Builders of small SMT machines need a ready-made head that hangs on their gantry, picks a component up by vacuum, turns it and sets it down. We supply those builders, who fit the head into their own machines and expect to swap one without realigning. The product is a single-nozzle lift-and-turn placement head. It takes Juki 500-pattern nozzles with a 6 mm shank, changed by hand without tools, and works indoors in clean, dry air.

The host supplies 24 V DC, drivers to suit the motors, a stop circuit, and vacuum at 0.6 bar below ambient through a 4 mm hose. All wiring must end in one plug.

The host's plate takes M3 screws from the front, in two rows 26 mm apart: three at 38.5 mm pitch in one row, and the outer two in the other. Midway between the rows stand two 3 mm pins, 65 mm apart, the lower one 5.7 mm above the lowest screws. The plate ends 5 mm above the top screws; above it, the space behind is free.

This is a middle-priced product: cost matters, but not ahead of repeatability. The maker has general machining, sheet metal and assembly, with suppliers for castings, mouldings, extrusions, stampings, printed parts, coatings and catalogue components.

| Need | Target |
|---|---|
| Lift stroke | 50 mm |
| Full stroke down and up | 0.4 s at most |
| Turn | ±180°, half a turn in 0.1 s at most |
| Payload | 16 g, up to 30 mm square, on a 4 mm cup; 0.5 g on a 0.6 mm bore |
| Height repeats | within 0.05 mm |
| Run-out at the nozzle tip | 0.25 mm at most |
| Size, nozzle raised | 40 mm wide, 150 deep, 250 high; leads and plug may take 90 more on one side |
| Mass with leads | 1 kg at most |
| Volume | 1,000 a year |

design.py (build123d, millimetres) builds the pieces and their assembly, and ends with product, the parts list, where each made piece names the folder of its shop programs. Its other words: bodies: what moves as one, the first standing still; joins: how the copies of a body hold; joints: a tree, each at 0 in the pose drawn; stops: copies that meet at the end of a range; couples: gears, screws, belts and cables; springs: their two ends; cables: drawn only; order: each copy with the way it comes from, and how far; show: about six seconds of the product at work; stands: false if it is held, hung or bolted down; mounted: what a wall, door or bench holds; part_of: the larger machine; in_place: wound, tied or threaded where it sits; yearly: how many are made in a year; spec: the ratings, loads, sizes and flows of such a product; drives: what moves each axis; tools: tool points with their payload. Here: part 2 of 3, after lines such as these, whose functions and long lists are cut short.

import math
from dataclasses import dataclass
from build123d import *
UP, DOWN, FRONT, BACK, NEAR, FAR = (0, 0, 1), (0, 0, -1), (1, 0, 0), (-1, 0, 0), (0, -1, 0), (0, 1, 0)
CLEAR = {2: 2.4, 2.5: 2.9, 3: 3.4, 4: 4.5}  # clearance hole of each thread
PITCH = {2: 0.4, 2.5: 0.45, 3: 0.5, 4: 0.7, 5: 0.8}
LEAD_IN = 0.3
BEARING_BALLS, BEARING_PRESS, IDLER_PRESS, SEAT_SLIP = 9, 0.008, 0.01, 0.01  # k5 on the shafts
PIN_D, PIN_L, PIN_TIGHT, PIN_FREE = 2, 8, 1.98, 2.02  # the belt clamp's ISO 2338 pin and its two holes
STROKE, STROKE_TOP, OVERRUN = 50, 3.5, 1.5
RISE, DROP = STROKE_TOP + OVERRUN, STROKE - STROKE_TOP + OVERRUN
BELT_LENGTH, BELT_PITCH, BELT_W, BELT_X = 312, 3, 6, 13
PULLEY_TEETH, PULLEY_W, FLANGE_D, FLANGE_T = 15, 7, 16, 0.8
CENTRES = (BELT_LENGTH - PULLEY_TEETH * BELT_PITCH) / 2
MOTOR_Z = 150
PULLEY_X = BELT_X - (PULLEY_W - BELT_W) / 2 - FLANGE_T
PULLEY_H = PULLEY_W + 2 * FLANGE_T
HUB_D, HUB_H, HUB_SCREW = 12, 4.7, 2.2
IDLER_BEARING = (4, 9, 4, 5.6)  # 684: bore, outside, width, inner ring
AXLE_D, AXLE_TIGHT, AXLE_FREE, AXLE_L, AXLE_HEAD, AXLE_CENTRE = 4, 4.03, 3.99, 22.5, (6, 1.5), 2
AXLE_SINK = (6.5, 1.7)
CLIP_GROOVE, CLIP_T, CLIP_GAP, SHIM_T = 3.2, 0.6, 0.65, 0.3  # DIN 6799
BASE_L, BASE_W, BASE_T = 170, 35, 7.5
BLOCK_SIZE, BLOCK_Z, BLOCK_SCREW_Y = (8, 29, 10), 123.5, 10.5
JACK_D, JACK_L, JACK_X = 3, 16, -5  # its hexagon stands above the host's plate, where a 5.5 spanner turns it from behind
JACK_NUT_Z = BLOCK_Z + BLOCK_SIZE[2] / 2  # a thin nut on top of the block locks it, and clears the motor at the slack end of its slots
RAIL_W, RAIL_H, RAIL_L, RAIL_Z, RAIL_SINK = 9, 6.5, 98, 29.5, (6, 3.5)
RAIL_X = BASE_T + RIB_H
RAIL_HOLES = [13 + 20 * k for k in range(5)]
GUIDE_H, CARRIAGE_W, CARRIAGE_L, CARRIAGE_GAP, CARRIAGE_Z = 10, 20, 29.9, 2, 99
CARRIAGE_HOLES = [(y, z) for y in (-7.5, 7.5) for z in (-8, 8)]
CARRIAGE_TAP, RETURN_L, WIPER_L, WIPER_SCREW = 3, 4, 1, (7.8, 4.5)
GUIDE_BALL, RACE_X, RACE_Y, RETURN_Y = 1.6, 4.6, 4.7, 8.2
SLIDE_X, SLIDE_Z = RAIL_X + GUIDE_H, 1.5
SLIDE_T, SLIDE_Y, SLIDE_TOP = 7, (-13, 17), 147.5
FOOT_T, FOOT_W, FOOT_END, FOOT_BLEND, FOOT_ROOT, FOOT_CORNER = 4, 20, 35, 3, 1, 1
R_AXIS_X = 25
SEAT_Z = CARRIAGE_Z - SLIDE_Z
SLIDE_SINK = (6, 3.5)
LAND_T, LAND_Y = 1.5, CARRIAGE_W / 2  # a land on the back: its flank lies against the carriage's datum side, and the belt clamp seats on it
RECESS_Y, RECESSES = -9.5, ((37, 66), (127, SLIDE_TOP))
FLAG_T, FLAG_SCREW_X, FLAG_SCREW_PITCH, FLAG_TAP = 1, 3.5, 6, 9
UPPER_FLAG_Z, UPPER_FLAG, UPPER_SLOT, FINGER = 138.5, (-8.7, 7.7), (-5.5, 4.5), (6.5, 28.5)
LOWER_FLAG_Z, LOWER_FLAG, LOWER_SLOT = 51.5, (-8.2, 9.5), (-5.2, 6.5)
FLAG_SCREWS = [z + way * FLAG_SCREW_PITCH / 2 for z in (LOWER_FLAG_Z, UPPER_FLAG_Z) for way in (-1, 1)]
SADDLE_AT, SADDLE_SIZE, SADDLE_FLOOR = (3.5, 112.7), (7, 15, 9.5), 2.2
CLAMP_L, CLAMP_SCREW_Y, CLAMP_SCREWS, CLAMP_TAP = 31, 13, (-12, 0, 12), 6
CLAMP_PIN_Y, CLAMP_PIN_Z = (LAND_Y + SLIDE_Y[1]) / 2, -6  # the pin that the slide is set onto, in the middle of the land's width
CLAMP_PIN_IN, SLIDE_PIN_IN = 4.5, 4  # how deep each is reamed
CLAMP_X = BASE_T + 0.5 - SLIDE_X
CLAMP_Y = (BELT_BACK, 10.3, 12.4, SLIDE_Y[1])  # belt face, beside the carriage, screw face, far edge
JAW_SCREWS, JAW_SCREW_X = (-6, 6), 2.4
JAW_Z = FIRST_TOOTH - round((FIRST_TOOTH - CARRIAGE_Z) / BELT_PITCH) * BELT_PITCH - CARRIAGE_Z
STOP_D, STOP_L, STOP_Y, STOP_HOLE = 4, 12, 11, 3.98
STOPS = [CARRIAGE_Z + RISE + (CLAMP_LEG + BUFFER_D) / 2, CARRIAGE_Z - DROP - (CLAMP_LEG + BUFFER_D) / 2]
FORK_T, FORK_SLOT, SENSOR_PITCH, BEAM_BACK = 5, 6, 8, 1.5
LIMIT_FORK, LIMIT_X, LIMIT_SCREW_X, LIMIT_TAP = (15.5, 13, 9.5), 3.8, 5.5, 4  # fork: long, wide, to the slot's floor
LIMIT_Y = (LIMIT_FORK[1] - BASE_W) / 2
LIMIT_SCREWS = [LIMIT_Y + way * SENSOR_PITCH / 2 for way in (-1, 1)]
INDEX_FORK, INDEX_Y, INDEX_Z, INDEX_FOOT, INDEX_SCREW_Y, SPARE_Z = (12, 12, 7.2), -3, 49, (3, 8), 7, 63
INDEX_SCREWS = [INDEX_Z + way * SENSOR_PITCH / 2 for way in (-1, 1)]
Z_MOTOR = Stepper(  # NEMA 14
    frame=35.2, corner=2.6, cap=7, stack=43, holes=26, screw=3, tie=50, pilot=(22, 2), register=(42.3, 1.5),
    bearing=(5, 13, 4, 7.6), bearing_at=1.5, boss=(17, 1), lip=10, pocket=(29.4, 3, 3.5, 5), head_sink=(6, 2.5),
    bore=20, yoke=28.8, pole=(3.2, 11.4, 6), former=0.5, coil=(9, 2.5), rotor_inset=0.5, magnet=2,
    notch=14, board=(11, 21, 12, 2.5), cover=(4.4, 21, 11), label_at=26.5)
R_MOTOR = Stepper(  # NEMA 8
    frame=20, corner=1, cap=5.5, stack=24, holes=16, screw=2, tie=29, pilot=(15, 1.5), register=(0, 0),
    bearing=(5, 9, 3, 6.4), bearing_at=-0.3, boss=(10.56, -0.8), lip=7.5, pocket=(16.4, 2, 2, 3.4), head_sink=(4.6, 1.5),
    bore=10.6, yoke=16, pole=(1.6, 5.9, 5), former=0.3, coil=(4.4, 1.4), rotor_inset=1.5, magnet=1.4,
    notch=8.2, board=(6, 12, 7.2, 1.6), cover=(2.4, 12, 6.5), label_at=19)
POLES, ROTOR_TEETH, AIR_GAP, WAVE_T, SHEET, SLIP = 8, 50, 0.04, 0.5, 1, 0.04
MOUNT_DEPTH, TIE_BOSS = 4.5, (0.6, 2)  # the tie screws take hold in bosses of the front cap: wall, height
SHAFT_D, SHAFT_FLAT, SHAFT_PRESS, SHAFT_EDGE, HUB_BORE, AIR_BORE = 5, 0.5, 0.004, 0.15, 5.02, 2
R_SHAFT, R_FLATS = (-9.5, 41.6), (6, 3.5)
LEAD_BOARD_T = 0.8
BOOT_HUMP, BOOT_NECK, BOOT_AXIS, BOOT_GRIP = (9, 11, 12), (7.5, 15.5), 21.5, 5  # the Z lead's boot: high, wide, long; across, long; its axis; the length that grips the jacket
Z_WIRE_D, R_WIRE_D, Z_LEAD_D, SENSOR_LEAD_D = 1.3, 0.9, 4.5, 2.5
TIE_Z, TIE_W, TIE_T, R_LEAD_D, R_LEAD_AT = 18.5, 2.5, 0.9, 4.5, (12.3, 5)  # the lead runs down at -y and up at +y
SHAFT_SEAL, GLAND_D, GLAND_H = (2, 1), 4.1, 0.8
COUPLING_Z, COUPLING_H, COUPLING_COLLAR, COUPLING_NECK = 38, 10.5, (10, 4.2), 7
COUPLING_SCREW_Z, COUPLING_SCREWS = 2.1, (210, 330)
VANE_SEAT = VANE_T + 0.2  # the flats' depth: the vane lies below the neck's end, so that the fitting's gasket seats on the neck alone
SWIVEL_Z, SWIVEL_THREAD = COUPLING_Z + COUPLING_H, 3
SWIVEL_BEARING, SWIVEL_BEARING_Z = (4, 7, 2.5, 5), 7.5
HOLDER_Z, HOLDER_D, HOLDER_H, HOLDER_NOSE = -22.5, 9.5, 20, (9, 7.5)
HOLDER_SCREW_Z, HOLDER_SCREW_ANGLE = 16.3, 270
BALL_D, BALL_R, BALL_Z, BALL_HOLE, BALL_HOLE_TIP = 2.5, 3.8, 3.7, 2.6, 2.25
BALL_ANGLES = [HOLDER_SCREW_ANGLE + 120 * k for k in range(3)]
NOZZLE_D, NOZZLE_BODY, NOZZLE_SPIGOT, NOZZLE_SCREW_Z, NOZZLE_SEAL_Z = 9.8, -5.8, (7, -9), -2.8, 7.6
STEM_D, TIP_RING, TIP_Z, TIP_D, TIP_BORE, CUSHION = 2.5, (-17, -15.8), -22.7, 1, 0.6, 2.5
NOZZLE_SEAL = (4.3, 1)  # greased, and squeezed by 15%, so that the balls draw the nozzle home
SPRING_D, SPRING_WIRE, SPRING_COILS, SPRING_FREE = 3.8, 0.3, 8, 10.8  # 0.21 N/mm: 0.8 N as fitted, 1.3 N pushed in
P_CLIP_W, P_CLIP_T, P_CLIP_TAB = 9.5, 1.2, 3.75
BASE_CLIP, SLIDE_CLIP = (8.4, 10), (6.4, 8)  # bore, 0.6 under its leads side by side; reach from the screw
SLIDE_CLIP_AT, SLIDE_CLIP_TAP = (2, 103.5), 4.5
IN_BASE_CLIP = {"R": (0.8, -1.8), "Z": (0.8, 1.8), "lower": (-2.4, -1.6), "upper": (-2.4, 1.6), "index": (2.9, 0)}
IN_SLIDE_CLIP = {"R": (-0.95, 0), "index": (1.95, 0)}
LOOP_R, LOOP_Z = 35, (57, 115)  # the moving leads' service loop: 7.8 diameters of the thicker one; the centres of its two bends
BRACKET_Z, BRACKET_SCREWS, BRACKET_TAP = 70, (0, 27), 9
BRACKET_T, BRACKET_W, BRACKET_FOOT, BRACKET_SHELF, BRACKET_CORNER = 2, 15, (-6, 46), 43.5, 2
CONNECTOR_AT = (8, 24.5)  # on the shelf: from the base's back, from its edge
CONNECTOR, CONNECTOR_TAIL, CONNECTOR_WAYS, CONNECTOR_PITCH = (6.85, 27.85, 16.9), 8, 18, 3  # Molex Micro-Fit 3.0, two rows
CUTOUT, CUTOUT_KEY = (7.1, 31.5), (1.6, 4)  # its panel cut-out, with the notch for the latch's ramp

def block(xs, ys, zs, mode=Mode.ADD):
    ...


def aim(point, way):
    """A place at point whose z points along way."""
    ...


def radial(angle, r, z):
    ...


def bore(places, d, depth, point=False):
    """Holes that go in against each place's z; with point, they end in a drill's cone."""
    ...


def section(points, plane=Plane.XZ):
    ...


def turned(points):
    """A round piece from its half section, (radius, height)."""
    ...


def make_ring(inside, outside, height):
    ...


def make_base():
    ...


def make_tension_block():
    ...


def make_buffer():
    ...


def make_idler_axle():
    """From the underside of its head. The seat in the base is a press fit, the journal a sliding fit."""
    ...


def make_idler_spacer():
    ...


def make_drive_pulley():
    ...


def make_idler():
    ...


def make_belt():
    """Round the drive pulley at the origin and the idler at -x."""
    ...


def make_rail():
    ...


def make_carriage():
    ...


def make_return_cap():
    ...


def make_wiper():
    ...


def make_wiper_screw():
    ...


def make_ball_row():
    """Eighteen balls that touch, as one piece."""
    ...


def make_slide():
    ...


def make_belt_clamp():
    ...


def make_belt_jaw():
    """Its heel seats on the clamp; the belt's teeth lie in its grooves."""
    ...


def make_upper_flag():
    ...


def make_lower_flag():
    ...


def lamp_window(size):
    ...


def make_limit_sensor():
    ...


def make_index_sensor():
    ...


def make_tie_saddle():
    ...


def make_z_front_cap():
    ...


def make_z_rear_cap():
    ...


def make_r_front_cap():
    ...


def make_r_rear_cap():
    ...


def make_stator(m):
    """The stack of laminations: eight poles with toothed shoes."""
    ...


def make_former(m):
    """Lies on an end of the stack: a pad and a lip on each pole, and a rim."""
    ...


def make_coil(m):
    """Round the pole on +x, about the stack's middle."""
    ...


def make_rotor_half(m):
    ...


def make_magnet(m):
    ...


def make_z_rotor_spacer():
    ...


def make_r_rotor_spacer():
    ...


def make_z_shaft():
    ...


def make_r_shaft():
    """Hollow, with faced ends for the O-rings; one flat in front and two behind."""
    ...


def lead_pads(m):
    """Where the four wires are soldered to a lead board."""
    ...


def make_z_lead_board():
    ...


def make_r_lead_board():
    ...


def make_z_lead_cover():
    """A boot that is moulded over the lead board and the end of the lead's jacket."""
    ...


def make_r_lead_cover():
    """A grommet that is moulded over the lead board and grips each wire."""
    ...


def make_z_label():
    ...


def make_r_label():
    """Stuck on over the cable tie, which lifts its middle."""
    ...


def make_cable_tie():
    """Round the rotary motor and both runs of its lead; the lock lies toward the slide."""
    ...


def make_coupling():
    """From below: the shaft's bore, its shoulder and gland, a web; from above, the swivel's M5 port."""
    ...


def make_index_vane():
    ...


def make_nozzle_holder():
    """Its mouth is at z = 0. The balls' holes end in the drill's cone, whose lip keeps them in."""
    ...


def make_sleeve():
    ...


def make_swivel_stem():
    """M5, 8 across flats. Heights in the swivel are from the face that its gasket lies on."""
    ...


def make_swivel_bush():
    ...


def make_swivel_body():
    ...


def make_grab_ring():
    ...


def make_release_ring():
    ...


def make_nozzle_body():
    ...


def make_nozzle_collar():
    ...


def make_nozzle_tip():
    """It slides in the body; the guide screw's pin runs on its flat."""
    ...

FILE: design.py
def make_tip_ring():
    r, (low, high) = (STEM_D - 0.04) / 2, TIP_RING
    return turned([(r, low), (1.6, low), (2, low + 0.6), (2, high), (r, high)])


def make_guide_screw():
    with BuildPart() as screw:
        revolve(section([(0, -2.6), (0.6, -2.6), (0.6, -2.1), (1, -2.1), (1, 0), (1.9, 0), (1.9, 0.9), (1.5, 1.2), (0, 1.2)]), Axis.Z)
        block((-2, 2), (-0.25, 0.25), (0.6, 1.2), Mode.SUBTRACT)
    return screw.part


def make_tip_spring():
    height, r = NOZZLE_SPIGOT[1] - TIP_RING[1], (SPRING_D - SPRING_WIRE) / 2
    with BuildPart() as spring:
        with BuildLine():
            path = Helix((height - SPRING_WIRE) / SPRING_COILS, height - SPRING_WIRE, r, center=(0, 0, SPRING_WIRE / 2))
        with BuildSketch(Plane(path @ 0, z_dir=path % 0)):
            Circle(SPRING_WIRE / 2)
        sweep(is_frenet=True)
    return spring.part


# Clips, bracket and connector

def clip_centre(size):
    across, reach = size
    return reach, across / 2 + P_CLIP_T


def make_p_clip(size):
    """From its screw's hole; its two tabs are drawn as one."""
    reach, outside = clip_centre(size)
    with BuildPart() as clip:
        with BuildSketch():
            with Locations((-P_CLIP_TAB, 0)):
                Rectangle(P_CLIP_TAB + reach, 2 * P_CLIP_T, align=Align.MIN)
            with Locations((reach, outside)):
                Circle(outside)
                Circle(size[0] / 2, mode=Mode.SUBTRACT)
        extrude(amount=P_CLIP_W / 2, both=True)
        bore([aim((0, 2 * P_CLIP_T, 0), FAR)], CLEAR[3], 2 * P_CLIP_T)
    return clip.part


def make_lead_bracket():
    """Its foot lies on z = 0, with x from the first screw; the shelf is bent up at a radius of one thickness."""
    (start, end), t, (y, z) = BRACKET_FOOT, BRACKET_T, CONNECTOR_AT
    with BuildPart() as bracket:
        with BuildSketch(Plane.XZ) as side:
            Polygon((start, 0), (end, 0), (end, BRACKET_SHELF), (end - t, BRACKET_SHELF), (end - t, t), (start, t), align=None)
            for corner, radius in (((end, 0), 2 * t), ((end - t, t), t)):
                fillet(side.vertices().sort_by_distance(corner)[0], radius)
        extrude(amount=BRACKET_W, dir=FAR)
        fillet(bracket.edges().filter_by(Axis.Z).group_by(Axis.X)[0] + bracket.edges().filter_by(Axis.X).group_by(Axis.Z)[-1], BRACKET_CORNER)
        bore([Pos(x, BASE_T / 2, t) for x in BRACKET_SCREWS], CLEAR[3], t)
        with BuildSketch(Plane.YZ.offset(end)):
            with Locations((y, z)):
                Rectangle(*CUTOUT)
            with Locations((y - CUTOUT[0] / 2, z)):
                Rectangle(2 * CUTOUT_KEY[0], CUTOUT_KEY[1])
        extrude(amount=-t, mode=Mode.SUBTRACT)
    return bracket.part


def make_connector():
    """Its ears bear on the shelf's underside at z = 0, and a sprung barb at each end catches on top. The contacts are left out."""
    (wide, long, high), tail = CONNECTOR, CONNECTOR_TAIL
    top, arm = high - tail, CUTOUT[1] / 2 - 0.05
    with BuildPart() as connector:
        block((-wide / 2, wide / 2), (-long / 2, long / 2), (-tail, top))
        block((-2.5, 2.5), (-arm - 1.8, arm + 1.8), (-1.2, 0))
        for way in (-1, 1):
            spring = [(long / 2, top), (long / 2, top - 1), (arm - 0.7, top - 1), (arm - 0.7, 0.5), (arm, 0.5), (arm, BRACKET_T), (arm + 0.6, BRACKET_T),
                      (arm, BRACKET_T + 2.5), (arm, top - 0.5), (arm - 0.5, top)]
            extrude(section([(way * y, z) for y, z in spring], Plane.YZ), 1.5, both=True)
        extrude(section([(-wide / 2, top), (-wide / 2 - 1.4, top - 2.5), (-wide / 2 - 1.4, top - 3.5), (-wide / 2, top - 3.5)]), 1.7, both=True)  # the latch's ramp
        for face in (Plane.XY.offset(top - 7), Plane.XY.offset(-tail)):
            with BuildSketch(face):
                with GridLocations(CONNECTOR_PITCH, CONNECTOR_PITCH, 2, CONNECTOR_WAYS // 2):
                    Rectangle(2.4, 2.4)
            extrude(amount=7, mode=Mode.SUBTRACT)
    return connector.part


# Standard parts

CAP_HEADS = {2: (3.8, 1.5), 2.5: (4.5, 2), 3: (5.5, 2.5)}  # ISO 4762: head, key
KNURLS = 24
HEX_HEADS = {3: (5.5, 2)}  # ISO 4017: across flats, high
THIN_NUTS = {3: (5.5, 1.5)}  # ISO 4035: across flats, high
PAN_HEADS = {2: (4, 1.6), 3: (5.6, 2.4), 4: (8, 3.1)}  # ISO 7045: across, high
SET_KEYS = {2.5: 1.3, 3: 1.5, 4: 2}  # ISO 4026
WASHERS = {2: ((4.5, 0.5), (4.2, 0.5)), 3: ((7, 0.5), (5.6, 0.8))}  # flat and spring washer: across, thick


def shank(d, length):
    return [(0, -length), (0.38 * d, -length), (d / 2, 0.12 * d - length), (d / 2, 0)]


def key_socket(z, across, depth):
    with BuildSketch(Plane.XY.offset(z - depth)) as hexagon:
        RegularPolygon(across / 2, 6, major_radius=False)
    return hexagon.sketch


def make_cap_screw(d, length):
    """With a knurled head."""
    head, key = CAP_HEADS[d]
    with BuildPart() as screw:
        revolve(section(shank(d, length) + [(head / 2, 0), (head / 2, 0.9 * d), (head / 2 - 0.1 * d, d), (0, d)]), Axis.Z)
        extrude(key_socket(d, key, 0.55 * d), 0.55 * d, mode=Mode.SUBTRACT)
        with BuildSketch(Plane.XY.offset(0.2 * d)):
            with PolarLocations(head / 2, KNURLS):
                Rectangle(0.04 * head, 0.04 * head, rotation=45)
        extrude(amount=0.8 * d, mode=Mode.SUBTRACT)
    return screw.part


def chamfered_hexagon(across, high):
    r = across / 2
    with BuildPart() as part:
        extrude(key_socket(high, across, high), high)
        revolve(section([(0, 0), (r, 0), (1.16 * r, 0.17 * high), (1.16 * r, 0.83 * high), (r, high), (0, high)]), Axis.Z, mode=Mode.INTERSECT)
    return part.part


def make_hex_screw(d, length):
    with BuildPart() as screw:
        add(chamfered_hexagon(*HEX_HEADS[d]))
        revolve(section(shank(d, length) + [(0, 0)]), Axis.Z)
    return screw.part


def make_thin_nut(d):
    across, high = THIN_NUTS[d]
    with BuildPart() as nut:
        add(chamfered_hexagon(across, high))
        bore([Pos(0, 0, high)], d, high)
    return nut.part


def make_flat_washer(d):
    return make_ring(d + 0.1, *WASHERS[d][0])


def make_spring_washer(d):
    """Split, and pressed flat by its screw."""
    across, thick = WASHERS[d][1]
    with BuildPart() as washer:
        add(make_ring(d + 0.1, across, thick))
        block((0, across), (-0.15, 0.15), (0, thick), Mode.SUBTRACT)
    return washer.part


def over_washers(places, d, count):
    """The places raised by the flat washer, or by both."""
    return [place * Pos(0, 0, sum(thick for _, thick in WASHERS[d][:count])) for place in places]


def make_pan_screw(d, length):
    head, high = PAN_HEADS[d]
    with BuildPart() as screw:
        with BuildSketch(Plane.XZ):
            with BuildLine():
                Polyline(*shank(d, length), (head / 2, 0), (head / 2, 0.45 * high))
                RadiusArc((head / 2, 0.45 * high), (0.28 * head, high), -0.8 * high)
                Polyline((0.28 * head, high), (0, high), (0, -length))
            make_face()
        revolve(axis=Axis.Z)
        with PolarLocations(0, 2, 0, 180):
            block((-0.25 * head, 0.25 * head), (-0.06 * head, 0.06 * head), (0.4 * high, high), Mode.SUBTRACT)
    return screw.part


def make_set_screw(d, length):
    with BuildPart() as screw:
        revolve(section(shank(d, length) + [(0, 0)]), Axis.Z)
        extrude(key_socket(0, SET_KEYS[d], 0.39 * length), 0.39 * length, mode=Mode.SUBTRACT)
    return screw.part


def ball_track(bearing):
    """The radius that the balls run on, and their own."""
    inside, outside, _, _ = bearing
    return (inside + outside) / 4, 0.15 * (outside - inside)


def make_inner_ring(bearing):
    """With its balls, which are drawn fast to it."""
    inside, _, width, ring = bearing
    track, ball = ball_track(bearing)
    with BuildPart() as part:
        add(make_ring(inside - BEARING_PRESS, ring, width))
        with Locations((0, 0, width / 2)), PolarLocations(track, BEARING_BALLS):
            Sphere(ball)
    return part.part


def make_outer_ring(bearing):
    """With a shield on each side."""
    _, outside, width, ring = bearing
    (track, ball), r, c = ball_track(bearing), outside / 2, 0.2
    land, lip = track + 0.5 * ball, ring / 2 + 0.15
    side = [(land, 2 * c), (lip, 2 * c), (lip, c), (land, c), (land, 0), (r - c, 0), (r, c)]
    with BuildPart() as part:
        revolve(section(side + [(x, width - z) for x, z in side[::-1]]), Axis.Z)
        with Locations((0, 0, width / 2)):
            Torus(track, ball + 0.02, mode=Mode.SUBTRACT)
    return part.part


def make_idler_inner_ring():
    inside, _, width, ring = IDLER_BEARING
    return make_ring(inside, ring, width)


def make_idler_outer_ring():
    _, outside, width, ring = IDLER_BEARING
    lip, r, c = ring / 2 + 0.2, outside / 2, 0.2
    return turned([(lip, 0), (r - c, 0), (r, c), (r, width - c), (r - c, width), (lip, width)])


def make_wave_washer(m):
    """1 high when free; drawn as a flat ring of its fitted height."""
    return make_ring(m.lip, m.bearing[1] - 0.2, WAVE_T)


def make_dowel(d, length):
    r, c = d / 2, min(LEAD_IN, d / 10)
    return turned([(0, 0), (r - c, 0), (r, c), (r, length - c), (r - c, length), (0, length)])


def make_e_clip():
    with BuildPart() as clip:
        with BuildSketch():
            Circle(3.5)
            Circle(CLIP_GROOVE / 2, mode=Mode.SUBTRACT)
            Polygon((0, -1.35), (1.6, -1.35), (4, -2.2), (4, 2.2), (1.6, 1.35), (0, 1.35), align=None, mode=Mode.SUBTRACT)
        extrude(amount=CLIP_T, dir=UP)
    return clip.part


def make_o_ring(inside, cord):
    with BuildPart() as ring:
        Torus((inside + cord) / 2, cord / 2)
    return ring.part


def make_ball():
    with BuildPart() as ball:
        Sphere(BALL_D / 2)
    return ball.part


# Where the sub-assemblies stand; the nozzle's tip is at z = 0
ON_BASE = Pos(0, 0, -(SLIDE_Z + HOLDER_Z + TIP_Z))
ON_SLIDE = ON_BASE * Pos(SLIDE_X, 0, SLIDE_Z)
ON_RAIL = ON_BASE * Pos(RAIL_X, 0, RAIL_Z)
ON_CARRIAGE = ON_BASE * Pos(RAIL_X, 0, CARRIAGE_Z)
ON_CLAMP = ON_SLIDE * Pos(0, 0, SEAT_Z)
ON_DRIVE = ON_BASE * Location(Plane((0, 0, MOTOR_Z), x_dir=UP, z_dir=FRONT))
ON_IDLER = ON_DRIVE * Pos(-CENTRES, 0, 0)
ON_Z = ON_BASE * Location(Plane((0, 0, MOTOR_Z), x_dir=UP, z_dir=BACK))
ON_R = ON_SLIDE * Pos(R_AXIS_X, 0, 0)
ON_SWIVEL = ON_R * Pos(0, 0, SWIVEL_Z)
ON_HOLDER = ON_R * Pos(0, 0, HOLDER_Z)
ON_BRACKET = ON_BASE * Location(Plane((0, BASE_W / 2, BRACKET_Z), x_dir=UP, z_dir=FAR))
ON_CONNECTOR = ON_BASE * Pos(CONNECTOR_AT[0], BASE_W / 2 + CONNECTOR_AT[1], BRACKET_Z + BRACKET_FOOT[1] - BRACKET_T)
ON_BASE_CLIP = ON_BASE * Pos(BASE_T / 2, BASE_W / 2 + BRACKET_T, BRACKET_Z)
ON_SLIDE_CLIP = ON_SLIDE * Pos(SLIDE_CLIP_AT[0], SLIDE_Y[1], SLIDE_CLIP_AT[1]) * Rot(0, 180, 0)
ON_INDEX = ON_SLIDE * Location(Plane((SLIDE_T, INDEX_Y, INDEX_Z), x_dir=FRONT, z_dir=FAR))
LIMITS = [ON_BASE * Pos(LIMIT_X, LIMIT_Y, z) * Rot(turn, 0, 0) for z, turn in ((BASE_L, 0), (0, 180))]
FLIP = Rot(180, 0, 0)


def ends(m, inset=0.0):
    """At the front and the rear end of a motor's stack, with z pointing away from it."""
    return [Pos(0, 0, m.cap + inset) * FLIP, Pos(0, 0, m.cap + m.stack - inset)]


def rotor_halves(m):
    """The second half is half a tooth ahead of the first."""
    return [Pos(0, 0, m.cap + m.rotor_inset + k * (m.rotor_half + m.magnet)) * Rot(0, 0, k * 180 / ROTOR_TEETH) for k in range(2)]


def coils(m):
    return [Pos(0, 0, m.length / 2) * Rot(0, 0, k * 360 / POLES) for k in range(POLES)]


def label_place(m):
    return Location(Plane((0, -m.frame / 2, m.label_at), x_dir=FRONT, z_dir=NEAR))


def copies(piece, places, frame=Location()):
    return [frame * place * piece for place in places]


if __name__ == "__main__":
    z, r = Z_MOTOR, R_MOTOR
    carriage_ends = [Pos(0, 0, CARRIAGE_L / 2), FLIP * Pos(0, 0, CARRIAGE_L / 2)]
    idler_seats = [Pos(0, 0, PULLEY_X), Pos(0, 0, PULLEY_X + PULLEY_H - IDLER_BEARING[2])]
    z_mounts = [ON_DRIVE * Pos(x, y, BASE_T) for x, y in z.corners]
    r_mounts = [ON_R * aim((x, y, -FOOT_T), DOWN) for x, y in r.corners]
    on_flat = SHAFT_D / 2 - SHAFT_FLAT
    assembly = Compound(children=[
        ON_BASE * make_base(),  # Base-1
        *copies(make_dowel(STOP_D, STOP_L), [aim((0, STOP_Y, h), FRONT) for h in STOPS], ON_BASE),  # Stop pin
        *copies(make_buffer(), [aim((BASE_T, STOP_Y, h), FRONT) for h in STOPS], ON_BASE),  # Buffer
        ON_BASE * Pos(0, 0, BLOCK_Z) * make_tension_block(),  # Tension block-1
        *copies(make_pan_screw(4, 14), [aim((-BLOCK_SIZE[0], way * BLOCK_SCREW_Y, BLOCK_Z), BACK) for way in (-1, 1)], ON_BASE),  # Block screw
        ON_BASE * aim((JACK_X, 0, MOTOR_Z - z.frame / 2 - JACK_L), DOWN) * make_hex_screw(JACK_D, JACK_L),  # Jack screw-1
        ON_BASE * Pos(JACK_X, 0, JACK_NUT_Z) * make_thin_nut(JACK_D),  # Jack lock nut-1
        *copies(make_flat_washer(3), z_mounts),  # Z mount washer
        *copies(make_spring_washer(3), over_washers(z_mounts, 3, 1)),  # Z mount spring washer
        *copies(make_cap_screw(3, 12), over_washers(z_mounts, 3, 2)),  # Z mount screw

        ON_Z * ends(z)[0] * make_z_front_cap(),  # Z front cap-1
        ON_Z * ends(z)[1] * make_z_rear_cap(),  # Z rear cap-1
        ON_Z * Pos(0, 0, z.cap) * make_stator(z),  # Z stator-1
        *copies(make_former(z), ends(z), ON_Z),  # Z coil former
        *copies(make_coil(z), coils(z), ON_Z),  # Z coil
        ON_Z * make_z_shaft(),  # Z shaft-1
        *copies(make_rotor_half(z), rotor_halves(z), ON_Z),  # Z rotor half
        ON_Z * Pos(0, 0, (z.length - z.magnet) / 2) * make_magnet(z),  # Z magnet-1
        *copies(make_z_rotor_spacer(), ends(z, z.rotor_inset), ON_Z),  # Z rotor spacer
        *copies(make_inner_ring(z.bearing), ends(z, -z.bearing_at), ON_Z),  # Z bearing inner ring
        *copies(make_outer_ring(z.bearing), ends(z, -z.bearing_at), ON_Z),  # Z bearing outer ring
        ON_Z * ends(z, -z.seat(False))[1] * make_wave_washer(z),  # Z wave washer-1
        ON_Z * ends(z, -z.rim)[1] * make_z_lead_board(),  # Z lead board-1
        ON_Z * ends(z)[1] * make_z_lead_cover(),  # Z lead cover-1
        *copies(make_pan_screw(z.screw, z.tie), [Pos(x, y, z.length - z.head_sink[1]) for x, y in z.corners], ON_Z),  # Z tie screw
        ON_Z * label_place(z) * make_z_label(),  # Z label-1

        ON_DRIVE * Pos(0, 0, PULLEY_X) * make_drive_pulley(),  # Drive pulley-1
        *copies(make_set_screw(3, 4), [radial(a, tip + 4, PULLEY_X - HUB_SCREW) for a, tip in ((0, on_flat), (270, SHAFT_D / 2))], ON_DRIVE),  # Pulley set screw
        ON_DRIVE * Pos(0, 0, BELT_X) * make_belt(),  # Belt-1
        ON_IDLER * Pos(0, 0, AXLE_SINK[1]) * make_idler_axle(),  # Idler axle-1
        ON_IDLER * Pos(0, 0, BASE_T) * make_idler_spacer(),  # Idler spacer-1
        ON_IDLER * Pos(0, 0, PULLEY_X) * make_idler(),  # Idler-1
        *copies(make_idler_inner_ring(), idler_seats, ON_IDLER),  # Idler bearing inner ring
        *copies(make_idler_outer_ring(), idler_seats, ON_IDLER),  # Idler bearing outer ring
        ON_IDLER * Pos(0, 0, PULLEY_X + IDLER_BEARING[2]) * make_ring(AXLE_D + 0.1, IDLER_BEARING[3], PULLEY_H - 2 * IDLER_BEARING[2]),  # Idler bearing spacer-1
        ON_IDLER * Pos(0, 0, PULLEY_X + PULLEY_H) * make_ring(AXLE_D + 0.1, IDLER_BEARING[3], SHIM_T),  # Idler shim-1
        ON_IDLER * Pos(0, 0, PULLEY_X + PULLEY_H + SHIM_T) * make_e_clip(),  # Idler clip-1

        ON_RAIL * make_rail(),  # Rail-1
        *copies(make_cap_screw(3, 8), [aim((RAIL_H - RAIL_SINK[1], 0, h), FRONT) for h in RAIL_HOLES], ON_RAIL),  # Rail screw
        ON_CARRIAGE * make_carriage(),  # Carriage-1
        *copies(make_return_cap(), carriage_ends, ON_CARRIAGE),  # Return cap
        *copies(make_wiper(), [end * Pos(0, 0, RETURN_L) for end in carriage_ends], ON_CARRIAGE),  # Wiper
        *copies(make_wiper_screw(), [end * Pos(WIPER_SCREW[0], way * WIPER_SCREW[1], RETURN_L + WIPER_L) for end in carriage_ends for way in (-1, 1)], ON_CARRIAGE),  # Wiper screw
        *copies(make_ball_row(), [Pos(RACE_X, way * y, 0) for y in (RACE_Y, RETURN_Y) for way in (-1, 1)], ON_CARRIAGE),  # Ball row

        ON_SLIDE * make_slide(),  # Slide-1
        *copies(make_cap_screw(3, 6), [aim((SLIDE_T - SLIDE_SINK[1], y, h), FRONT) for y, h in CARRIAGE_HOLES], ON_CLAMP),  # Carriage screw
        ON_CLAMP * make_belt_clamp(),  # Belt clamp-1
        *copies(make_cap_screw(3, 10), [aim((SLIDE_T - SLIDE_SINK[1], CLAMP_SCREW_Y, h), FRONT) for h in CLAMP_SCREWS], ON_CLAMP),  # Clamp screw
        ON_CLAMP * aim((-LAND_T - CLAMP_PIN_IN, CLAMP_PIN_Y, CLAMP_PIN_Z), FRONT) * make_dowel(PIN_D, PIN_L),  # Clamp pin-1
        ON_CLAMP * Pos(CLAMP_X, 0, JAW_Z) * make_belt_jaw(),  # Belt jaw-1
        *copies(make_cap_screw(2.5, 8), [aim((CLAMP_X + JAW_SCREW_X, CLAMP_Y[2], JAW_Z + h), FAR) for h in JAW_SCREWS], ON_CLAMP),  # Jaw screw
        ON_SLIDE * Pos(FLAG_SCREW_X, RECESS_Y, UPPER_FLAG_Z) * Rot(90, 0, 0) * make_upper_flag(),  # Upper flag-1
        ON_SLIDE * Pos(FLAG_SCREW_X, RECESS_Y, LOWER_FLAG_Z) * Rot(90, 0, 0) * make_lower_flag(),  # Lower flag-1
        *copies(make_cap_screw(3, 8), [aim((FLAG_SCREW_X, RECESS_Y - FLAG_T, h), NEAR) for h in FLAG_SCREWS], ON_SLIDE),  # Flag screw
        ON_SLIDE * Pos(SLIDE_T, *SADDLE_AT) * make_tie_saddle(),  # Tie saddle-1
        ON_SLIDE * aim((SLIDE_T + SADDLE_FLOOR, *SADDLE_AT), FRONT) * make_pan_screw(3, 8),  # Saddle screw-1

        *copies(make_limit_sensor(), LIMITS),  # Limit sensor
        *copies(lamp_window(LIMIT_FORK), LIMITS),  # Limit sensor window
        *copies(make_cap_screw(2, 8), [place * Pos(LIMIT_SCREW_X - LIMIT_X, y - LIMIT_Y, FORK_T) for place in LIMITS for y in LIMIT_SCREWS]),  # Limit screw
        ON_INDEX * make_index_sensor(),  # Index sensor-1
        ON_INDEX * lamp_window(INDEX_FORK),  # Index sensor window-1
        *copies(make_pan_screw(3, 8), [aim((SLIDE_T + INDEX_FOOT[0], INDEX_SCREW_Y, h), FRONT) for h in INDEX_SCREWS], ON_SLIDE),  # Index screw

        ON_R * ends(r)[0] * make_r_front_cap(),  # R front cap-1
        ON_R * ends(r)[1] * make_r_rear_cap(),  # R rear cap-1
        ON_R * Pos(0, 0, r.cap) * make_stator(r),  # R stator-1
        *copies(make_former(r), ends(r), ON_R),  # R coil former

        *copies(make_coil(r), coils(r), ON_R),  # R coil
        ON_R * make_r_shaft(),  # R shaft-1
        *copies(make_rotor_half(r), rotor_halves(r), ON_R),  # R rotor half
        ON_R * Pos(0, 0, (r.length - r.magnet) / 2) * make_magnet(r),  # R magnet-1
        *copies(make_r_rotor_spacer(), ends(r, r.rotor_inset), ON_R),  # R rotor spacer
        *copies(make_inner_ring(r.bearing), ends(r, -r.bearing_at), ON_R),  # R bearing inner ring
        *copies(make_outer_ring(r.bearing), ends(r, -r.bearing_at), ON_R),  # R bearing outer ring
        ON_R * ends(r, -r.seat(False))[1] * make_wave_washer(r),  # R wave washer-1
        ON_R * ends(r, -r.rim)[1] * make_r_lead_board(),  # R lead board-1
        ON_R * ends(r)[1] * make_r_lead_cover(),  # R lead cover-1
        *copies(make_pan_screw(r.screw, r.tie), [Pos(x, y, r.length - r.head_sink[1]) for x, y in r.corners], ON_R),  # R tie screw
        *copies(make_flat_washer(2), r_mounts),  # R mount washer
        *copies(make_spring_washer(2), over_washers(r_mounts, 2, 1)),  # R mount spring washer
        *copies(make_cap_screw(2, 8), over_washers(r_mounts, 2, 2)),  # R mount screw
        ON_R * Pos(0, 0, TIE_Z) * make_cable_tie(),  # Cable tie-1
        ON_R * label_place(r) * make_r_label(),  # R label-1

        ON_R * Pos(0, 0, COUPLING_Z) * make_coupling(),  # Coupling-1
        *copies(make_set_screw(2.5, 3), [radial(a, on_flat + 3, COUPLING_Z + COUPLING_SCREW_Z) for a in COUPLING_SCREWS], ON_R),  # Coupling set screw
        *copies(make_o_ring(*SHAFT_SEAL), [Pos(0, 0, R_SHAFT[0] - GLAND_H / 2), Pos(0, 0, R_SHAFT[1] + GLAND_H / 2)], ON_R),  # Shaft O-ring
        ON_SWIVEL * Pos(0, 0, -VANE_SEAT) * make_index_vane(),  # Index vane-1
        ON_SWIVEL * make_swivel_stem(),  # Swivel stem-1
        ON_SWIVEL * make_ring(5, 7.6, 0.6),  # Swivel gasket-1
        ON_SWIVEL * Pos(0, 0, SWIVEL_BEARING_Z) * make_inner_ring(SWIVEL_BEARING),  # Swivel inner ring-1
        ON_SWIVEL * Pos(0, 0, SWIVEL_BEARING_Z) * make_outer_ring(SWIVEL_BEARING),  # Swivel outer ring-1
        ON_SWIVEL * make_swivel_bush(),  # Swivel bush-1
        *copies(make_o_ring(3.8, 1), [Pos(0, 0, 12.9), Pos(0, 0, 22)], ON_SWIVEL),  # Swivel seal
        ON_SWIVEL * make_swivel_body(),  # Swivel body-1
        ON_SWIVEL * make_grab_ring(),  # Swivel grab ring-1
        ON_SWIVEL * make_release_ring(),  # Swivel release ring-1

        ON_HOLDER * make_nozzle_holder(),  # Nozzle holder-1
        ON_HOLDER * radial(HOLDER_SCREW_ANGLE, on_flat + 3, HOLDER_SCREW_Z) * make_set_screw(3, 3),  # Holder set screw-1
        *copies(make_ball(), [radial(a, BALL_R, BALL_Z) for a in BALL_ANGLES], ON_HOLDER),  # Lock ball
        ON_HOLDER * make_sleeve(),  # Sleeve-1
        ON_HOLDER * make_nozzle_body(),  # Nozzle body-1
        ON_HOLDER * Pos(0, 0, NOZZLE_SEAL_Z) * make_o_ring(*NOZZLE_SEAL),  # Nozzle O-ring-1
        ON_HOLDER * make_nozzle_collar(),  # Nozzle collar-1
        ON_HOLDER * radial(270, NOZZLE_D / 2 - 1.4, NOZZLE_SCREW_Z) * make_guide_screw(),  # Nozzle guide screw-1
        ON_HOLDER * make_nozzle_tip(),  # Nozzle tip-1
        ON_HOLDER * make_tip_ring(),  # Nozzle tip ring-1
        ON_HOLDER * Pos(0, 0, TIP_RING[1]) * make_tip_spring(),  # Nozzle spring-1

        ON_SLIDE_CLIP * make_p_clip(SLIDE_CLIP),  # Slide clip-1
        ON_SLIDE_CLIP * aim((0, 2 * P_CLIP_T, 0), FAR) * make_pan_screw(3, 6),  # Clip screw-1
        ON_BRACKET * make_lead_bracket(),  # Lead bracket-1
        ON_BASE_CLIP * make_p_clip(BASE_CLIP),  # Lead clip-1
        *copies(make_pan_screw(3, 10), [aim((0, y, h), FAR) for y, h in zip((2 * P_CLIP_T, 0), BRACKET_SCREWS)], ON_BASE_CLIP),  # Bracket screw
        ON_CONNECTOR * make_connector(),  # Connector-1
    ])


def names(piece, count):
    return [f"{piece}-{k + 1}" for k in range(count)]


def made(folder, material, finish, **more):
    return {"folder": folder, "material": material, "finish": finish, **more}


def bought(name, finish, material=None, grams=None, **more):
    return {"bought": name, "finish": finish, **({"material": material} if material else {}), **({"grams": grams} if grams else {}), **more}


def thread(male, d, start, end):
    return {"male": male, "d": d, "pitch": PITCH[d], "from": list(start), "to": list(end)}


def sems(name, d, length):
    unit = f"SEMS socket screw M{d}x{length} with captive spring and flat washers"
    return {f"{name} screw": bought(unit, "blackened steel", "steel", threads=[thread(True, d, (0, 0, 0), (0, 0, -length))]),
            f"{name} washer": bought(unit, "stainless steel", "stainless steel"),
            f"{name} spring washer": bought(unit, "stainless steel", "stainless steel")}


def sems_copies(name):
    return [n for piece in ("screw", "washer", "spring washer") for n in names(f"{name} {piece}", 4)]


def point(frame, *at):
    return [round(v, 2) for v in (frame * Pos(*at)).position]


def heading(frame, *way):
    return [round(v, 3) for v in ((frame * Pos(*way)).position - frame.position).normalized()]


def run(body, frame, *stations):
    """Points of a cable on one body: each a place and a direction in frame."""
    return [[body, point(frame, *at), heading(frame, *way)] for at, way in stations]


def in_clip(clip, size, offset):
    """Where a lead lies in a clip, in the base's frame."""
    return (ON_BASE.inverse() * clip * Pos(*clip_centre(size))).position + Vector(*offset)


def straight_up(at):
    return [(at + Vector(0, 0, way * P_CLIP_W / 2), UP) for way in (-1, 1)]


def to_connector(lead):
    """Up through the base's clip, and into the lead's ways of the connector."""
    clip = straight_up(in_clip(ON_BASE_CLIP, BASE_CLIP, IN_BASE_CLIP[lead]))
    return run("base", ON_BASE, *clip) + run("base", ON_CONNECTOR, ((*(way * CONNECTOR_PITCH for way in WAYS[lead]), -CONNECTOR_TAIL), UP))


def half_turn(a, b, side):
    """From a to b, over the top (side 1) or round the bottom (-1)."""
    middle, out, rise = (a + b) / 2, (a - b) / 2, Vector(0, 0, side * (a - b).length / 2)
    turns = [math.radians(angle) for angle in range(0, 181, 45)]
    return [(middle + out * math.cos(t) + rise * math.sin(t), rise * math.cos(t) - out * math.sin(t)) for t in turns]


def service_loop(lead):
    """A moving lead rises from the slide's clip, turns over, falls, and turns up again into the base's clip."""
    start, end = in_clip(ON_SLIDE_CLIP, SLIDE_CLIP, IN_SLIDE_CLIP[lead]), in_clip(ON_BASE_CLIP, BASE_CLIP, IN_BASE_CLIP[lead])
    (low, high), outer = LOOP_Z, end + Vector(0, 2 * LOOP_R)
    level = lambda at, z: Vector(at.X, at.Y, z)
    return (run("slide", ON_BASE, *straight_up(start), *half_turn(level(start, high), level(outer, high), 1))
            + run("base", ON_BASE, *half_turn(level(outer, low), level(end, low), -1)) + to_connector(lead))


def from_above(lead, x, y):
    """A fixed lead falls past the bracket's end at x, y and turns up into the base's clip."""
    end = in_clip(ON_BASE_CLIP, BASE_CLIP, IN_BASE_CLIP[lead]) - Vector(0, 0, P_CLIP_W / 2)
    return run("base", ON_BASE, ((x, y, BRACKET_Z + BRACKET_FOOT[1] - 10), DOWN), *half_turn(Vector(x, y, end.Z), end, -1)[:-1]) + to_connector(lead)


def put(copies, way, travel, **more):
    return {"put": copies if isinstance(copies, list) else [copies], "from": list(way), "travel": travel, **more}


def outward(angle):
    return [round(v, 4) for v in Vector(1, 0, 0).rotate(Axis.Z, angle)]


def motor_pieces(a, m, unit, grams):
    """The parts of the bought motor a, "Z" or "R"; grams: stack, rotor half, magnet."""
    mounting = [thread(False, m.screw, (x, y, m.cap), (x, y, m.cap - MOUNT_DEPTH)) for x, y in m.corners]
    return {
        f"{a} front cap": bought(unit, "#1f232b paint", "aluminium", threads=mounting),
        f"{a} rear cap": bought(unit, "#1f232b paint", "aluminium"),
        f"{a} shaft": bought(unit, "stainless steel", "stainless steel"),
        f"{a} rotor spacer": bought(unit, "brass", "brass"),
        f"{a} lead board": bought(unit, "green plastic", "FR4"),
        f"{a} lead cover": bought(unit, "black plastic", "PA6"),
        f"{a} stator": bought(unit, "#1c1e22 paint", "steel", grams[0]),
        f"{a} coil former": bought(unit, "white plastic", "PA6"),
        f"{a} coil": bought(unit, "copper", "copper"),
        f"{a} rotor half": bought(unit, "steel", "steel", grams[1]),
        f"{a} magnet": bought(unit, "nickel", "neodymium", grams[2]),
        f"{a} bearing inner ring": bought(unit, "steel", "bearing steel"),
        f"{a} bearing outer ring": bought(unit, "steel", "bearing steel"),
        f"{a} wave washer": bought(unit, "blackened steel", "spring steel"),
        f"{a} tie screw": bought(unit, "zinc steel", "steel"),
    }


def turning(a):
    return [f"{a} shaft-1", f"{a} magnet-1", *(n for piece in ("rotor half", "rotor spacer", "bearing inner ring") for n in names(f"{a} {piece}", 2))]


def still(a):
    counts = {"front cap": 1, "rear cap": 1, "stator": 1, "coil former": 2, "coil": POLES, "bearing outer ring": 2, "wave washer": 1, "lead board": 1, "lead cover": 1, "tie screw": 4}
    return [n for piece, count in counts.items() for n in names(f"{a} {piece}", count)]


ALLOY, BLACK, STAINLESS, STEEL = "aluminium 6061-T6", "#1f232b anodised", "stainless steel 303", "free-cutting steel 11SMnPb30"
GUIDE, SWIVEL = "linear guide slide MGN9H, rail 98", "high-speed rotary push-in fitting M5 for 4 mm tube"
NOZZLE = f"Juki 500 series vacuum nozzle, 1.0 x 0.6 tip, greased O-ring, spring {SPRING_WIRE} x {SPRING_D}, free length {SPRING_FREE}"
Z_UNIT = "stepper motor NEMA 14, 35 x 57, two-phase 1.8 deg 1.5 A 2.8 ohm 0.35 N m, on two ball bearings, with moulded lead"
R_UNIT = "hollow-shaft stepper motor NEMA 8, 20 x 35, two-phase 1.8 deg 0.6 A 12.5 ohm 0.04 N m, on two ball bearings, with lead"
LIMIT, INDEX = "slotted photoelectric sensor PM-U25, 5-24 V 15 mA", "slotted photoelectric sensor PM-L25, 5-24 V 15 mA"
CARRIAGE = ["Carriage-1", *names("Return cap", 2), *names("Wiper", 2), *names("Wiper screw", 4), *names("Ball row", 4)]
SWIVEL_TURNING = ["Swivel stem-1", "Swivel gasket-1", "Swivel inner ring-1"]
SWIVEL_STILL = ["Swivel bush-1", "Swivel outer ring-1", "Swivel body-1", *names("Swivel seal", 2), "Swivel grab ring-1", "Swivel release ring-1"]
NOZZLE_FIXED = ["Nozzle body-1", "Nozzle O-ring-1", "Nozzle collar-1", "Nozzle guide screw-1", "Nozzle spring-1"]
NOZZLE_SLIDING = ["Nozzle tip-1", "Nozzle tip ring-1"]
WAYS = {"R": (0, -3.5), "Z": (0, -1.5), "index": (0.5, 0.5), "lower": (-0.5, 2), "upper": (-0.5, 3.5)}  # each lead's place in the connector, in pitches from its middle
Z_BOARD, R_BOARD = (m.cap + m.stack + m.rim for m in (Z_MOTOR, R_MOTOR))
Z_LEAD_START, R_LEAD_START = Z_MOTOR.length - BOOT_NECK[1] + BOOT_GRIP, (14.7, -3, 36.5)
LEAD_X, LEAD_Y = R_LEAD_AT
PRESS = 1.5  # how far the nozzle is pressed on at a pick
LANDS = STROKE_TOP - STROKE + PRESS
SHRINK_END = (LEAD_X, -LEAD_Y, 11)

# Rails, all from the host, which fuses them, through one keyed and latching 18-way connector, 5 A a way
#   Z phases A, B: host chopper driver, 24 V, 1.5 A  -> ways 3, 4, 12, 13 -> Z lead (4 x AWG 24) -> Z lead board -> eight coils, 2.8 ohm a phase
#   R phases A, B: host chopper driver, 24 V, 0.6 A  -> ways 1, 2, 10, 11 -> R lead (4 x AWG 26) -> R lead board -> eight coils, 12.5 ohm a phase
#   Sensors: host 24 V, 15 mA each -> ways 5 to 9 and 15 to 18 -> R index, lower limit, upper limit (3 x AWG 28 each); their outputs go to three host inputs
#   There is no brake, encoder or fan. The host's stop button cuts both drivers' 24 V; a normally closed contact of the host must then short the Z phases, so that the slide only creeps down
#   The R and index leads are fine-stranded, and flex only in the service loop between the two clips; both its bends really share the stroke
cables = [
    *({"d": Z_WIRE_D, "finish": "black rubber", "through": run("base", ON_Z, ((x, y, Z_BOARD), DOWN), ((BOOT_AXIS, y / 2.5, Z_LEAD_START), DOWN))} for x, y in lead_pads(Z_MOTOR)),
    {"d": Z_LEAD_D, "finish": "black rubber", "through": run(
        "base", ON_Z, ((BOOT_AXIS, 0, Z_LEAD_START), DOWN), ((BOOT_AXIS, 0, Z_LEAD_START - BOOT_GRIP), DOWN), ((20.7, 14, 26), (-0.12, 0.95, -0.25)),
        ((0, 48, 11), (-0.7, 0.63, -0.33))) + from_above("Z", 6, 66)},
    *({"d": R_WIRE_D, "finish": colour, "through": run(
        "slide", ON_R, ((x, y, R_BOARD + LEAD_BOARD_T), UP), ((x, y, 36), UP), ((12.7, y * 0.8 - 1.5, 39), FRONT), ((14.7, y / 2 - 3, 36.5), DOWN))}
      for (x, y), colour in zip(lead_pads(R_MOTOR), ("red plastic", "white plastic", "blue plastic", "green plastic"))),
    {"d": R_LEAD_D + 0.2, "finish": "black plastic", "through": run(  # heat-shrink over the splices
        "slide", ON_R, (R_LEAD_START, DOWN), ((14.6, -4.3, 29), (-0.1, -0.15, -1)), ((LEAD_X, -LEAD_Y, TIE_Z), DOWN), (SHRINK_END, DOWN))},
    {"d": R_LEAD_D, "finish": "black rubber", "through": run(  # held at both ends, it passes 8 outside the vane's circle
        "slide", ON_R, (SHRINK_END, DOWN), ((LEAD_X, -LEAD_Y, 7), DOWN), ((LEAD_X, 0, 7 - LEAD_Y), FAR), ((LEAD_X, LEAD_Y, 7), UP), ((LEAD_X, LEAD_Y, TIE_Z), UP),
        ((12.6, 10.5, 32), (-0.05, 0.55, 0.83)), ((4, 19.5, 48.5), (-0.62, 0.2, 0.76)), ((-19.5, 21, 74), (-0.66, 0, 0.75))) + service_loop("R")},
    {"d": SENSOR_LEAD_D, "finish": "black rubber", "through": run(
        "slide", ON_SLIDE, *(((SLIDE_T + 1.6, y, INDEX_Z + 3), FAR) for y in (INDEX_Y + FORK_T + INDEX_FOOT[1], 15)), ((5, 21.5, 52.5), (-0.8, 0.55, 0.2)),
        ((-2.5, 25.5, 63), (-0.2, 0.1, 1)), ((-2, 25.5, 81), UP)) + service_loop("index")},
    {"d": SENSOR_LEAD_D, "finish": "black rubber", "through": run(
        "base", ON_BASE, ((LIMIT_X + 1.5, LIMIT_Y + LIMIT_FORK[1] / 2, BASE_L + 1.5), FAR), ((1, 17, BASE_L + 1.5), (-0.2, 1, 0)),
        ((-5, 50, 156), (0, 0.7, -0.7))) + from_above("upper", 2, 67)},
    {"d": SENSOR_LEAD_D, "finish": "black rubber", "through": run(
        "base", ON_BASE, ((LIMIT_X + 1.5, LIMIT_Y + LIMIT_FORK[1] / 2, -1.5), FAR), ((1.5, 16, -1.5), (-0.05, 1, 0)), ((1.5, 24, 8), UP),
        ((3, 22, 35), (0.15, 0, 1))) + to_connector("lower")},
]

product = {
    "name": "Z-R pick-and-place head",
    "yearly": 1000,
    "pieces": {
        "Base": made("base", ALLOY, BLACK),
        "Slide": made("slide", ALLOY, BLACK),
        "Tension block": made("tension_block", ALLOY, BLACK),
        "Belt clamp": made("belt_clamp", ALLOY, BLACK),
        "Belt jaw": made("belt_jaw", ALLOY, BLACK),
        "Upper flag": made("upper_flag", "stainless steel 304", "stainless steel"),
        "Lower flag": made("lower_flag", "stainless steel 304", "stainless steel"),
        "Index vane": made("index_vane", "stainless steel 304", "stainless steel"),
        "Idler axle": made("idler_axle", STEEL, "blackened steel"),
        "Idler spacer": made("idler_spacer", STAINLESS, "stainless steel"),
        "Coupling": made("coupling", "brass C360", "brass"),
        "Nozzle holder": made("nozzle_holder", STEEL, "blackened steel"),
        "Sleeve": made("sleeve", "silicone", "clear"),
        "Buffer": made("buffer", "TPU", "black rubber"),
        "Lead bracket": made("lead_bracket", "structural steel S355", "zinc steel"),  # it bears the push of the host's plug
        **motor_pieces("Z", Z_MOTOR, Z_UNIT, (150, 43, 3.5)),
        **motor_pieces("R", R_MOTOR, R_UNIT, (36, 4.6, 0.6)),
        "Rail": bought(GUIDE, "steel", "bearing steel", 37),
        "Carriage": bought(GUIDE, "steel", "bearing steel", 22, threads=[thread(False, 3, (GUIDE_H, y, z), (GUIDE_H - CARRIAGE_TAP, y, z)) for y, z in CARRIAGE_HOLES]),
        "Return cap": bought(GUIDE, "#0f8a3c plastic", "acetal"),
        "Wiper": bought(GUIDE, "#b01828 plastic", "TPU"),
        "Wiper screw": bought(GUIDE, "steel", "steel"),
        "Ball row": bought(GUIDE, "steel", "bearing steel"),
        "Drive pulley": bought("timing pulley S3M, 15 teeth, bore 5", "aluminium", "aluminium", threads=[
            thread(False, 3, *(radial(a, r, -HUB_SCREW).position for r in (HUB_D / 2, SHAFT_D / 2))) for a in (0, 270)]),
        "Idler": bought("toothed idler pulley S3M, 15 teeth, bore 9", "aluminium", "aluminium"),
        "Belt": bought("timing belt S3M 312, 6 wide", "#22262b rubber", "rubber CR", 4),
        "Idler bearing inner ring": bought("BEARING 684", "steel"),
        "Idler bearing outer ring": bought("BEARING 684", "steel"),
        "Idler shim": bought("bearing shim 4 x 5.6 x 0.3", "steel", "steel"),
        "Idler bearing spacer": bought("bearing shim 4 x 5.6 x 0.6", "steel", "steel"),
        "Idler clip": bought("DIN6799 3.2", "steel"),
        "Stop pin": bought("ISO2338 4x12", "steel"),
        "Clamp pin": bought("ISO2338 2x8", "steel"),
        "Limit sensor": bought(LIMIT, "black plastic", "PBT", 3),
        "Limit sensor window": bought(LIMIT, "#d0202a plastic", "PC"),
        "Index sensor": bought(INDEX, "black plastic", "PBT", 3),
        "Index sensor window": bought(INDEX, "#d0202a plastic", "PC"),
        "Tie saddle": bought("screw-on cable tie saddle HC-2", "#f0eee4 plastic", "PA6"),
        "Cable tie": bought("cable tie 2.5 x 100", "#e6e9ee plastic", "PA6", flexible=True),
        **{f"{a} label": bought(f"self-adhesive film label 24 x 15, axis {a}", "#e4e4e2 plastic", "PET") for a in "ZR"},
        "Swivel stem": bought(SWIVEL, "nickel", "brass", threads=[thread(True, 5, (0, 0, 0), (0, 0, -SWIVEL_THREAD))]),
        "Swivel gasket": bought(SWIVEL, "blackened steel", "steel"),
        "Swivel inner ring": bought(SWIVEL, "steel", "steel"),
        "Swivel outer ring": bought(SWIVEL, "steel", "steel"),
        "Swivel bush": bought(SWIVEL, "nickel", "brass"),
        "Swivel seal": bought(SWIVEL, "black rubber", "rubber NBR"),
        "Swivel body": bought(SWIVEL, "#dcdcd6 plastic", "PBT"),
        "Swivel grab ring": bought(SWIVEL, "stainless steel", "stainless steel"),
        "Swivel release ring": bought(SWIVEL, "#1445d8 plastic", "acetal"),
        "Nozzle body": bought(NOZZLE, "stainless steel", "stainless steel"),
        "Nozzle O-ring": bought(NOZZLE, "black rubber", "rubber NBR"),
        "Nozzle collar": bought(NOZZLE, "#2aa53a plastic", "acetal"),
        "Nozzle guide screw": bought(NOZZLE, "stainless steel", "stainless steel"),
        "Nozzle tip": bought(NOZZLE, "blackened steel", "tungsten steel"),
        "Nozzle tip ring": bought(NOZZLE, "#2aa53a plastic", "acetal"),
        "Nozzle spring": bought(NOZZLE, "stainless steel", "stainless spring steel 301"),
        "Lock ball": bought("BALL 2.5", "steel"),
        "Shaft O-ring": bought("ORING 2x1", "black rubber", "rubber NBR"),
        "Connector": bought("Molex Micro-Fit 3.0 panel plug 43020-1800, 18-way, 24 V supply from the host, 5 A", "black plastic", "PA6"),
        "Lead clip": bought("nylon P-clip 8.4 mm, for M3", "black plastic", "PA6"),
        "Slide clip": bought("nylon P-clip 6.4 mm, for M3", "black plastic", "PA6"),
        **sems("Z mount", 3, 12),
        **sems("R mount", 2, 8),
        **{name: bought(size, "blackened steel") for name, size in {
            "Block screw": "ISO7045 M4x14", "Jack screw": "ISO4017 M3x16", "Pulley set screw": "ISO4026 M3x4", "Rail screw": "ISO4762 M3x8",
            "Carriage screw": "ISO4762 M3x6", "Clamp screw": "ISO4762 M3x10", "Jaw screw": "ISO4762 M2.5x8", "Flag screw": "ISO4762 M3x8",
            "Saddle screw": "ISO7045 M3x8", "Limit screw": "ISO4762 M2x8", "Coupling set screw": "ISO4026 M2.5x3",
            "Holder set screw": "ISO4026 M3x3", "Clip screw": "ISO7045 M3x6", "Bracket screw": "ISO7045 M3x10"}.items()},
        "Jack lock nut": bought("ISO4035 M3", "blackened steel"),
        "Index screw": bought("ISO7045 M3x8", "zinc steel"),
    },
    "bodies": {
        "base": ["Base-1"],
        "slide": [*CARRIAGE, "Slide-1", *names("Carriage screw", 4), "Belt clamp-1", "Clamp pin-1", *names("Clamp screw", 3), "Belt jaw-1", *names("Jaw screw", 2),
                  "Upper flag-1", "Lower flag-1", *names("Flag screw", 4), "Tie saddle-1", "Saddle screw-1", "Index sensor-1", "Index sensor window-1",
                  *names("Index screw", 2), *still("R"), *sems_copies("R mount"), "R label-1", "Cable tie-1", "Slide clip-1", "Clip screw-1"],
        "z rotor": [*turning("Z"), "Drive pulley-1", *names("Pulley set screw", 2)],
        "idler": ["Idler-1", *names("Idler bearing outer ring", 2)],
        "spindle": [*turning("R"), "Coupling-1", *names("Coupling set screw", 2), *names("Shaft O-ring", 2), "Index vane-1", *SWIVEL_TURNING,
                    "Nozzle holder-1", "Holder set screw-1", *names("Lock ball", 3), "Sleeve-1", *NOZZLE_FIXED],
        "swivel": SWIVEL_STILL,
        "tip": NOZZLE_SLIDING,
    },
    "joins": [  # set screws, and screws without a spring washer, go in with medium thread locker
        *([pin, "Base-1", "press"] for pin in names("Stop pin", 2)),
        *([buffer, pin, "glue"] for buffer, pin in zip(names("Buffer", 2), names("Stop pin", 2))),
        ["Idler axle-1", "Base-1", "press"], ["Clamp pin-1", "Belt clamp-1", "press"], ["Index vane-1", "Coupling-1", "glue"], ["Connector-1", "Lead bracket-1", "snap"],
        *([ring, "Idler-1", "press"] for ring in names("Idler bearing outer ring", 2)),
        ["Z label-1", "Z stator-1", "glue"], ["R label-1", "R stator-1", "glue"], ["Cable tie-1", "R stator-1", "tie"],
        ["Sleeve-1", "Nozzle holder-1", "press"], *(["Nozzle body-1", ball, "snap"] for ball in names("Lock ball", 3)),
        ["Swivel inner ring-1", "Swivel stem-1", "press"], ["Swivel outer ring-1", "Swivel bush-1", "press"],
    ],
    "joints": [
        {"name": "Z", "type": "slide", "on": "base", "moves": "slide", "at": point(ON_CARRIAGE, RACE_X, 0, 0), "axis": UP, "range": [-DROP, RISE]},  # buffer to buffer; the working stroke is 50
        {"name": "R", "type": "hinge", "on": "slide", "moves": "spindle", "at": point(ON_R, 0, 0, 0), "axis": UP, "range": [-180, 180]},
        {"name": "z rotor", "type": "hinge", "on": "base", "moves": "z rotor", "at": point(ON_Z, 0, 0, Z_MOTOR.cap / 2), "axis": FRONT},
        {"name": "idler", "type": "hinge", "on": "base", "moves": "idler", "at": point(ON_IDLER, 0, 0, BELT_X), "axis": FRONT},
        {"name": "swivel", "type": "hinge", "on": "spindle", "moves": "swivel", "at": point(ON_SWIVEL, 0, 0, SWIVEL_BEARING_Z), "axis": UP},  # the host's hose keeps it still
        {"name": "cushion", "type": "slide", "on": "spindle", "moves": "tip", "at": point(ON_HOLDER, 0, 0, NOZZLE_SCREW_Z), "axis": UP, "range": [0, CUSHION]},
    ],
    "stops": [
        {"joint": "Z", "at": RISE, "between": ["Belt clamp-1", "Buffer-1"]},
        {"joint": "Z", "at": -DROP, "between": ["Belt clamp-1", "Buffer-2"]},
        *({"joint": "cushion", "at": at, "between": ["Nozzle tip-1", "Nozzle guide screw-1"]} for at in (0, CUSHION)),
    ],
    "couples": [
        {"follows": "z rotor", "drive": "Z", "ratio": 360 / (PULLEY_TEETH * BELT_PITCH), "between": ["Drive pulley-1", "Belt jaw-1"], "belt": "Belt-1"},
        {"follows": "idler", "drive": "z rotor", "between": ["Idler-1", "Drive pulley-1"], "belt": "Belt-1"},
    ],
    "springs": [{"copy": "Nozzle spring-1", "from": ["spindle", point(ON_HOLDER, 0, 0, NOZZLE_SPIGOT[1])], "to": ["tip", point(ON_HOLDER, 0, 0, TIP_RING[1])]}],
    "drives": [  # Z: 0.2 N m running and 0.35 N m holding on the pulley's pitch radius
        {"joint": "Z", "by": ["Z stator-1", "Z rotor half-1"], "rated": 28, "peak": 48, "speed": 570, "brake": False},
        {"joint": "R", "by": ["R stator-1", "R rotor half-1"], "rated": 0.03, "peak": 0.04, "speed": 3600, "brake": False},
    ],
    "tools": [
        {"on": "Nozzle holder-1", "at": point(ON_HOLDER, 0, 0, TIP_Z), "payload_kg": 0.016},  # the head's rating, with the largest nozzles that the holder takes
        {"on": "Nozzle tip-1", "at": point(ON_HOLDER, 0, 0, TIP_Z), "payload_kg": 0.0005},  # the nozzle fitted: 0.6 bar on its 0.6 bore holds 17 mN
    ],
    "cables": cables,
    "order": [
        {"group": "idler", "steps": [{"put": ["Idler-1"]}, put(["Idler bearing inner ring-1", "Idler bearing outer ring-1"], BACK, 10),
                                     put("Idler bearing spacer-1", FRONT, 10), put(["Idler bearing inner ring-2", "Idler bearing outer ring-2"], FRONT, 10)]},
        {"group": "clamp", "steps": [{"put": ["Belt clamp-1"]}, put("Clamp pin-1", FRONT, 10)]},
        {"group": "belt drive", "steps": [  # on the bench, the belt's loop is opened round the two loose pulleys, and clamped
            {"put": ["Drive pulley-1"]}, put("@idler", FRONT, 10), {"put": ["Belt-1"], "in_place": "opened"},
            put("Belt jaw-1", NEAR, 2, path=[[0, -2, 0], [15, 0, 0]]), put("@clamp", FAR, 10), put(names("Jaw screw", 2), FAR, 15)]},
        {"group": "holder", "steps": [{"put": ["Nozzle holder-1"]}, *(put(f"Lock ball-{k + 1}", outward(a), 6) for k, a in enumerate(BALL_ANGLES)),
                                      put("Sleeve-1", DOWN, 15), put("Shaft O-ring-1", UP, 12)]},
        {"group": "air inlet", "steps": [{"put": ["Coupling-1"]}, put("Index vane-1", UP, 10), put(SWIVEL_TURNING + SWIVEL_STILL, UP, 15), put("Shaft O-ring-2", DOWN, 10)]},
        {"put": ["Base-1"]},
        put("Idler axle-1", BACK, 30), put(names("Stop pin", 2), FRONT, 15), put(names("Buffer", 2), FRONT, 10),
        put("Idler spacer-1", FRONT, 20), put(still("Z") + turning("Z"), BACK, 30), put(sems_copies("Z mount"), FRONT, 20),
        put("@belt drive", FRONT, 30),  # both pulleys slide on together, with the motor slack at the near end of its slots
        put("Idler shim-1", FRONT, 10), put("Idler clip-1", DOWN, 10), put("Pulley set screw-1", UP, 10), put("Pulley set screw-2", FAR, 10),
        {"group": "tensioner", "steps": [{"put": ["Tension block-1"]}, put("Jack screw-1", DOWN, 20), put("Jack lock nut-1", UP, 6)]},
        put("@tensioner", BACK, 65), put(names("Block screw", 2), BACK, 20),  # the jack screw tensions the belt; then the motor's screws and the lock nut are tightened
        put("Rail-1", FRONT, 15), put(names("Rail screw", len(RAIL_HOLES)), FRONT, 15), put(CARRIAGE, UP, 55),  # the rail is pressed against its shoulder
        put("Slide-1", FRONT, 20), put(names("Carriage screw", 4), FRONT, 12), put(names("Clamp screw", 3), FRONT, 12),  # onto the clamp's pin, its land against the carriage
        put("Tie saddle-1", FRONT, 10), put("Saddle screw-1", FRONT, 15),
        put(still("R") + turning("R"), UP, 15), put(sems_copies("R mount"), DOWN, 12),
        put(["Index sensor-1", "Index sensor window-1"], FRONT, 15), put(names("Index screw", 2), FRONT, 15),
        put("@air inlet", UP, 12), *(put(f"Coupling set screw-{k + 1}", outward(a), 5) for k, a in enumerate(COUPLING_SCREWS)),
        put("@holder", DOWN, 15), put("Holder set screw-1", outward(HOLDER_SCREW_ANGLE), 8),
        put(["Limit sensor-1", "Limit sensor window-1"], UP, 10), put(["Limit sensor-2", "Limit sensor window-2"], DOWN, 10),
        put(names("Limit screw", 4)[:2], UP, 12), put(names("Limit screw", 4)[2:], DOWN, 12),
        put(["Upper flag-1", "Lower flag-1"], NEAR, 15), put(names("Flag screw", 4), NEAR, 12),
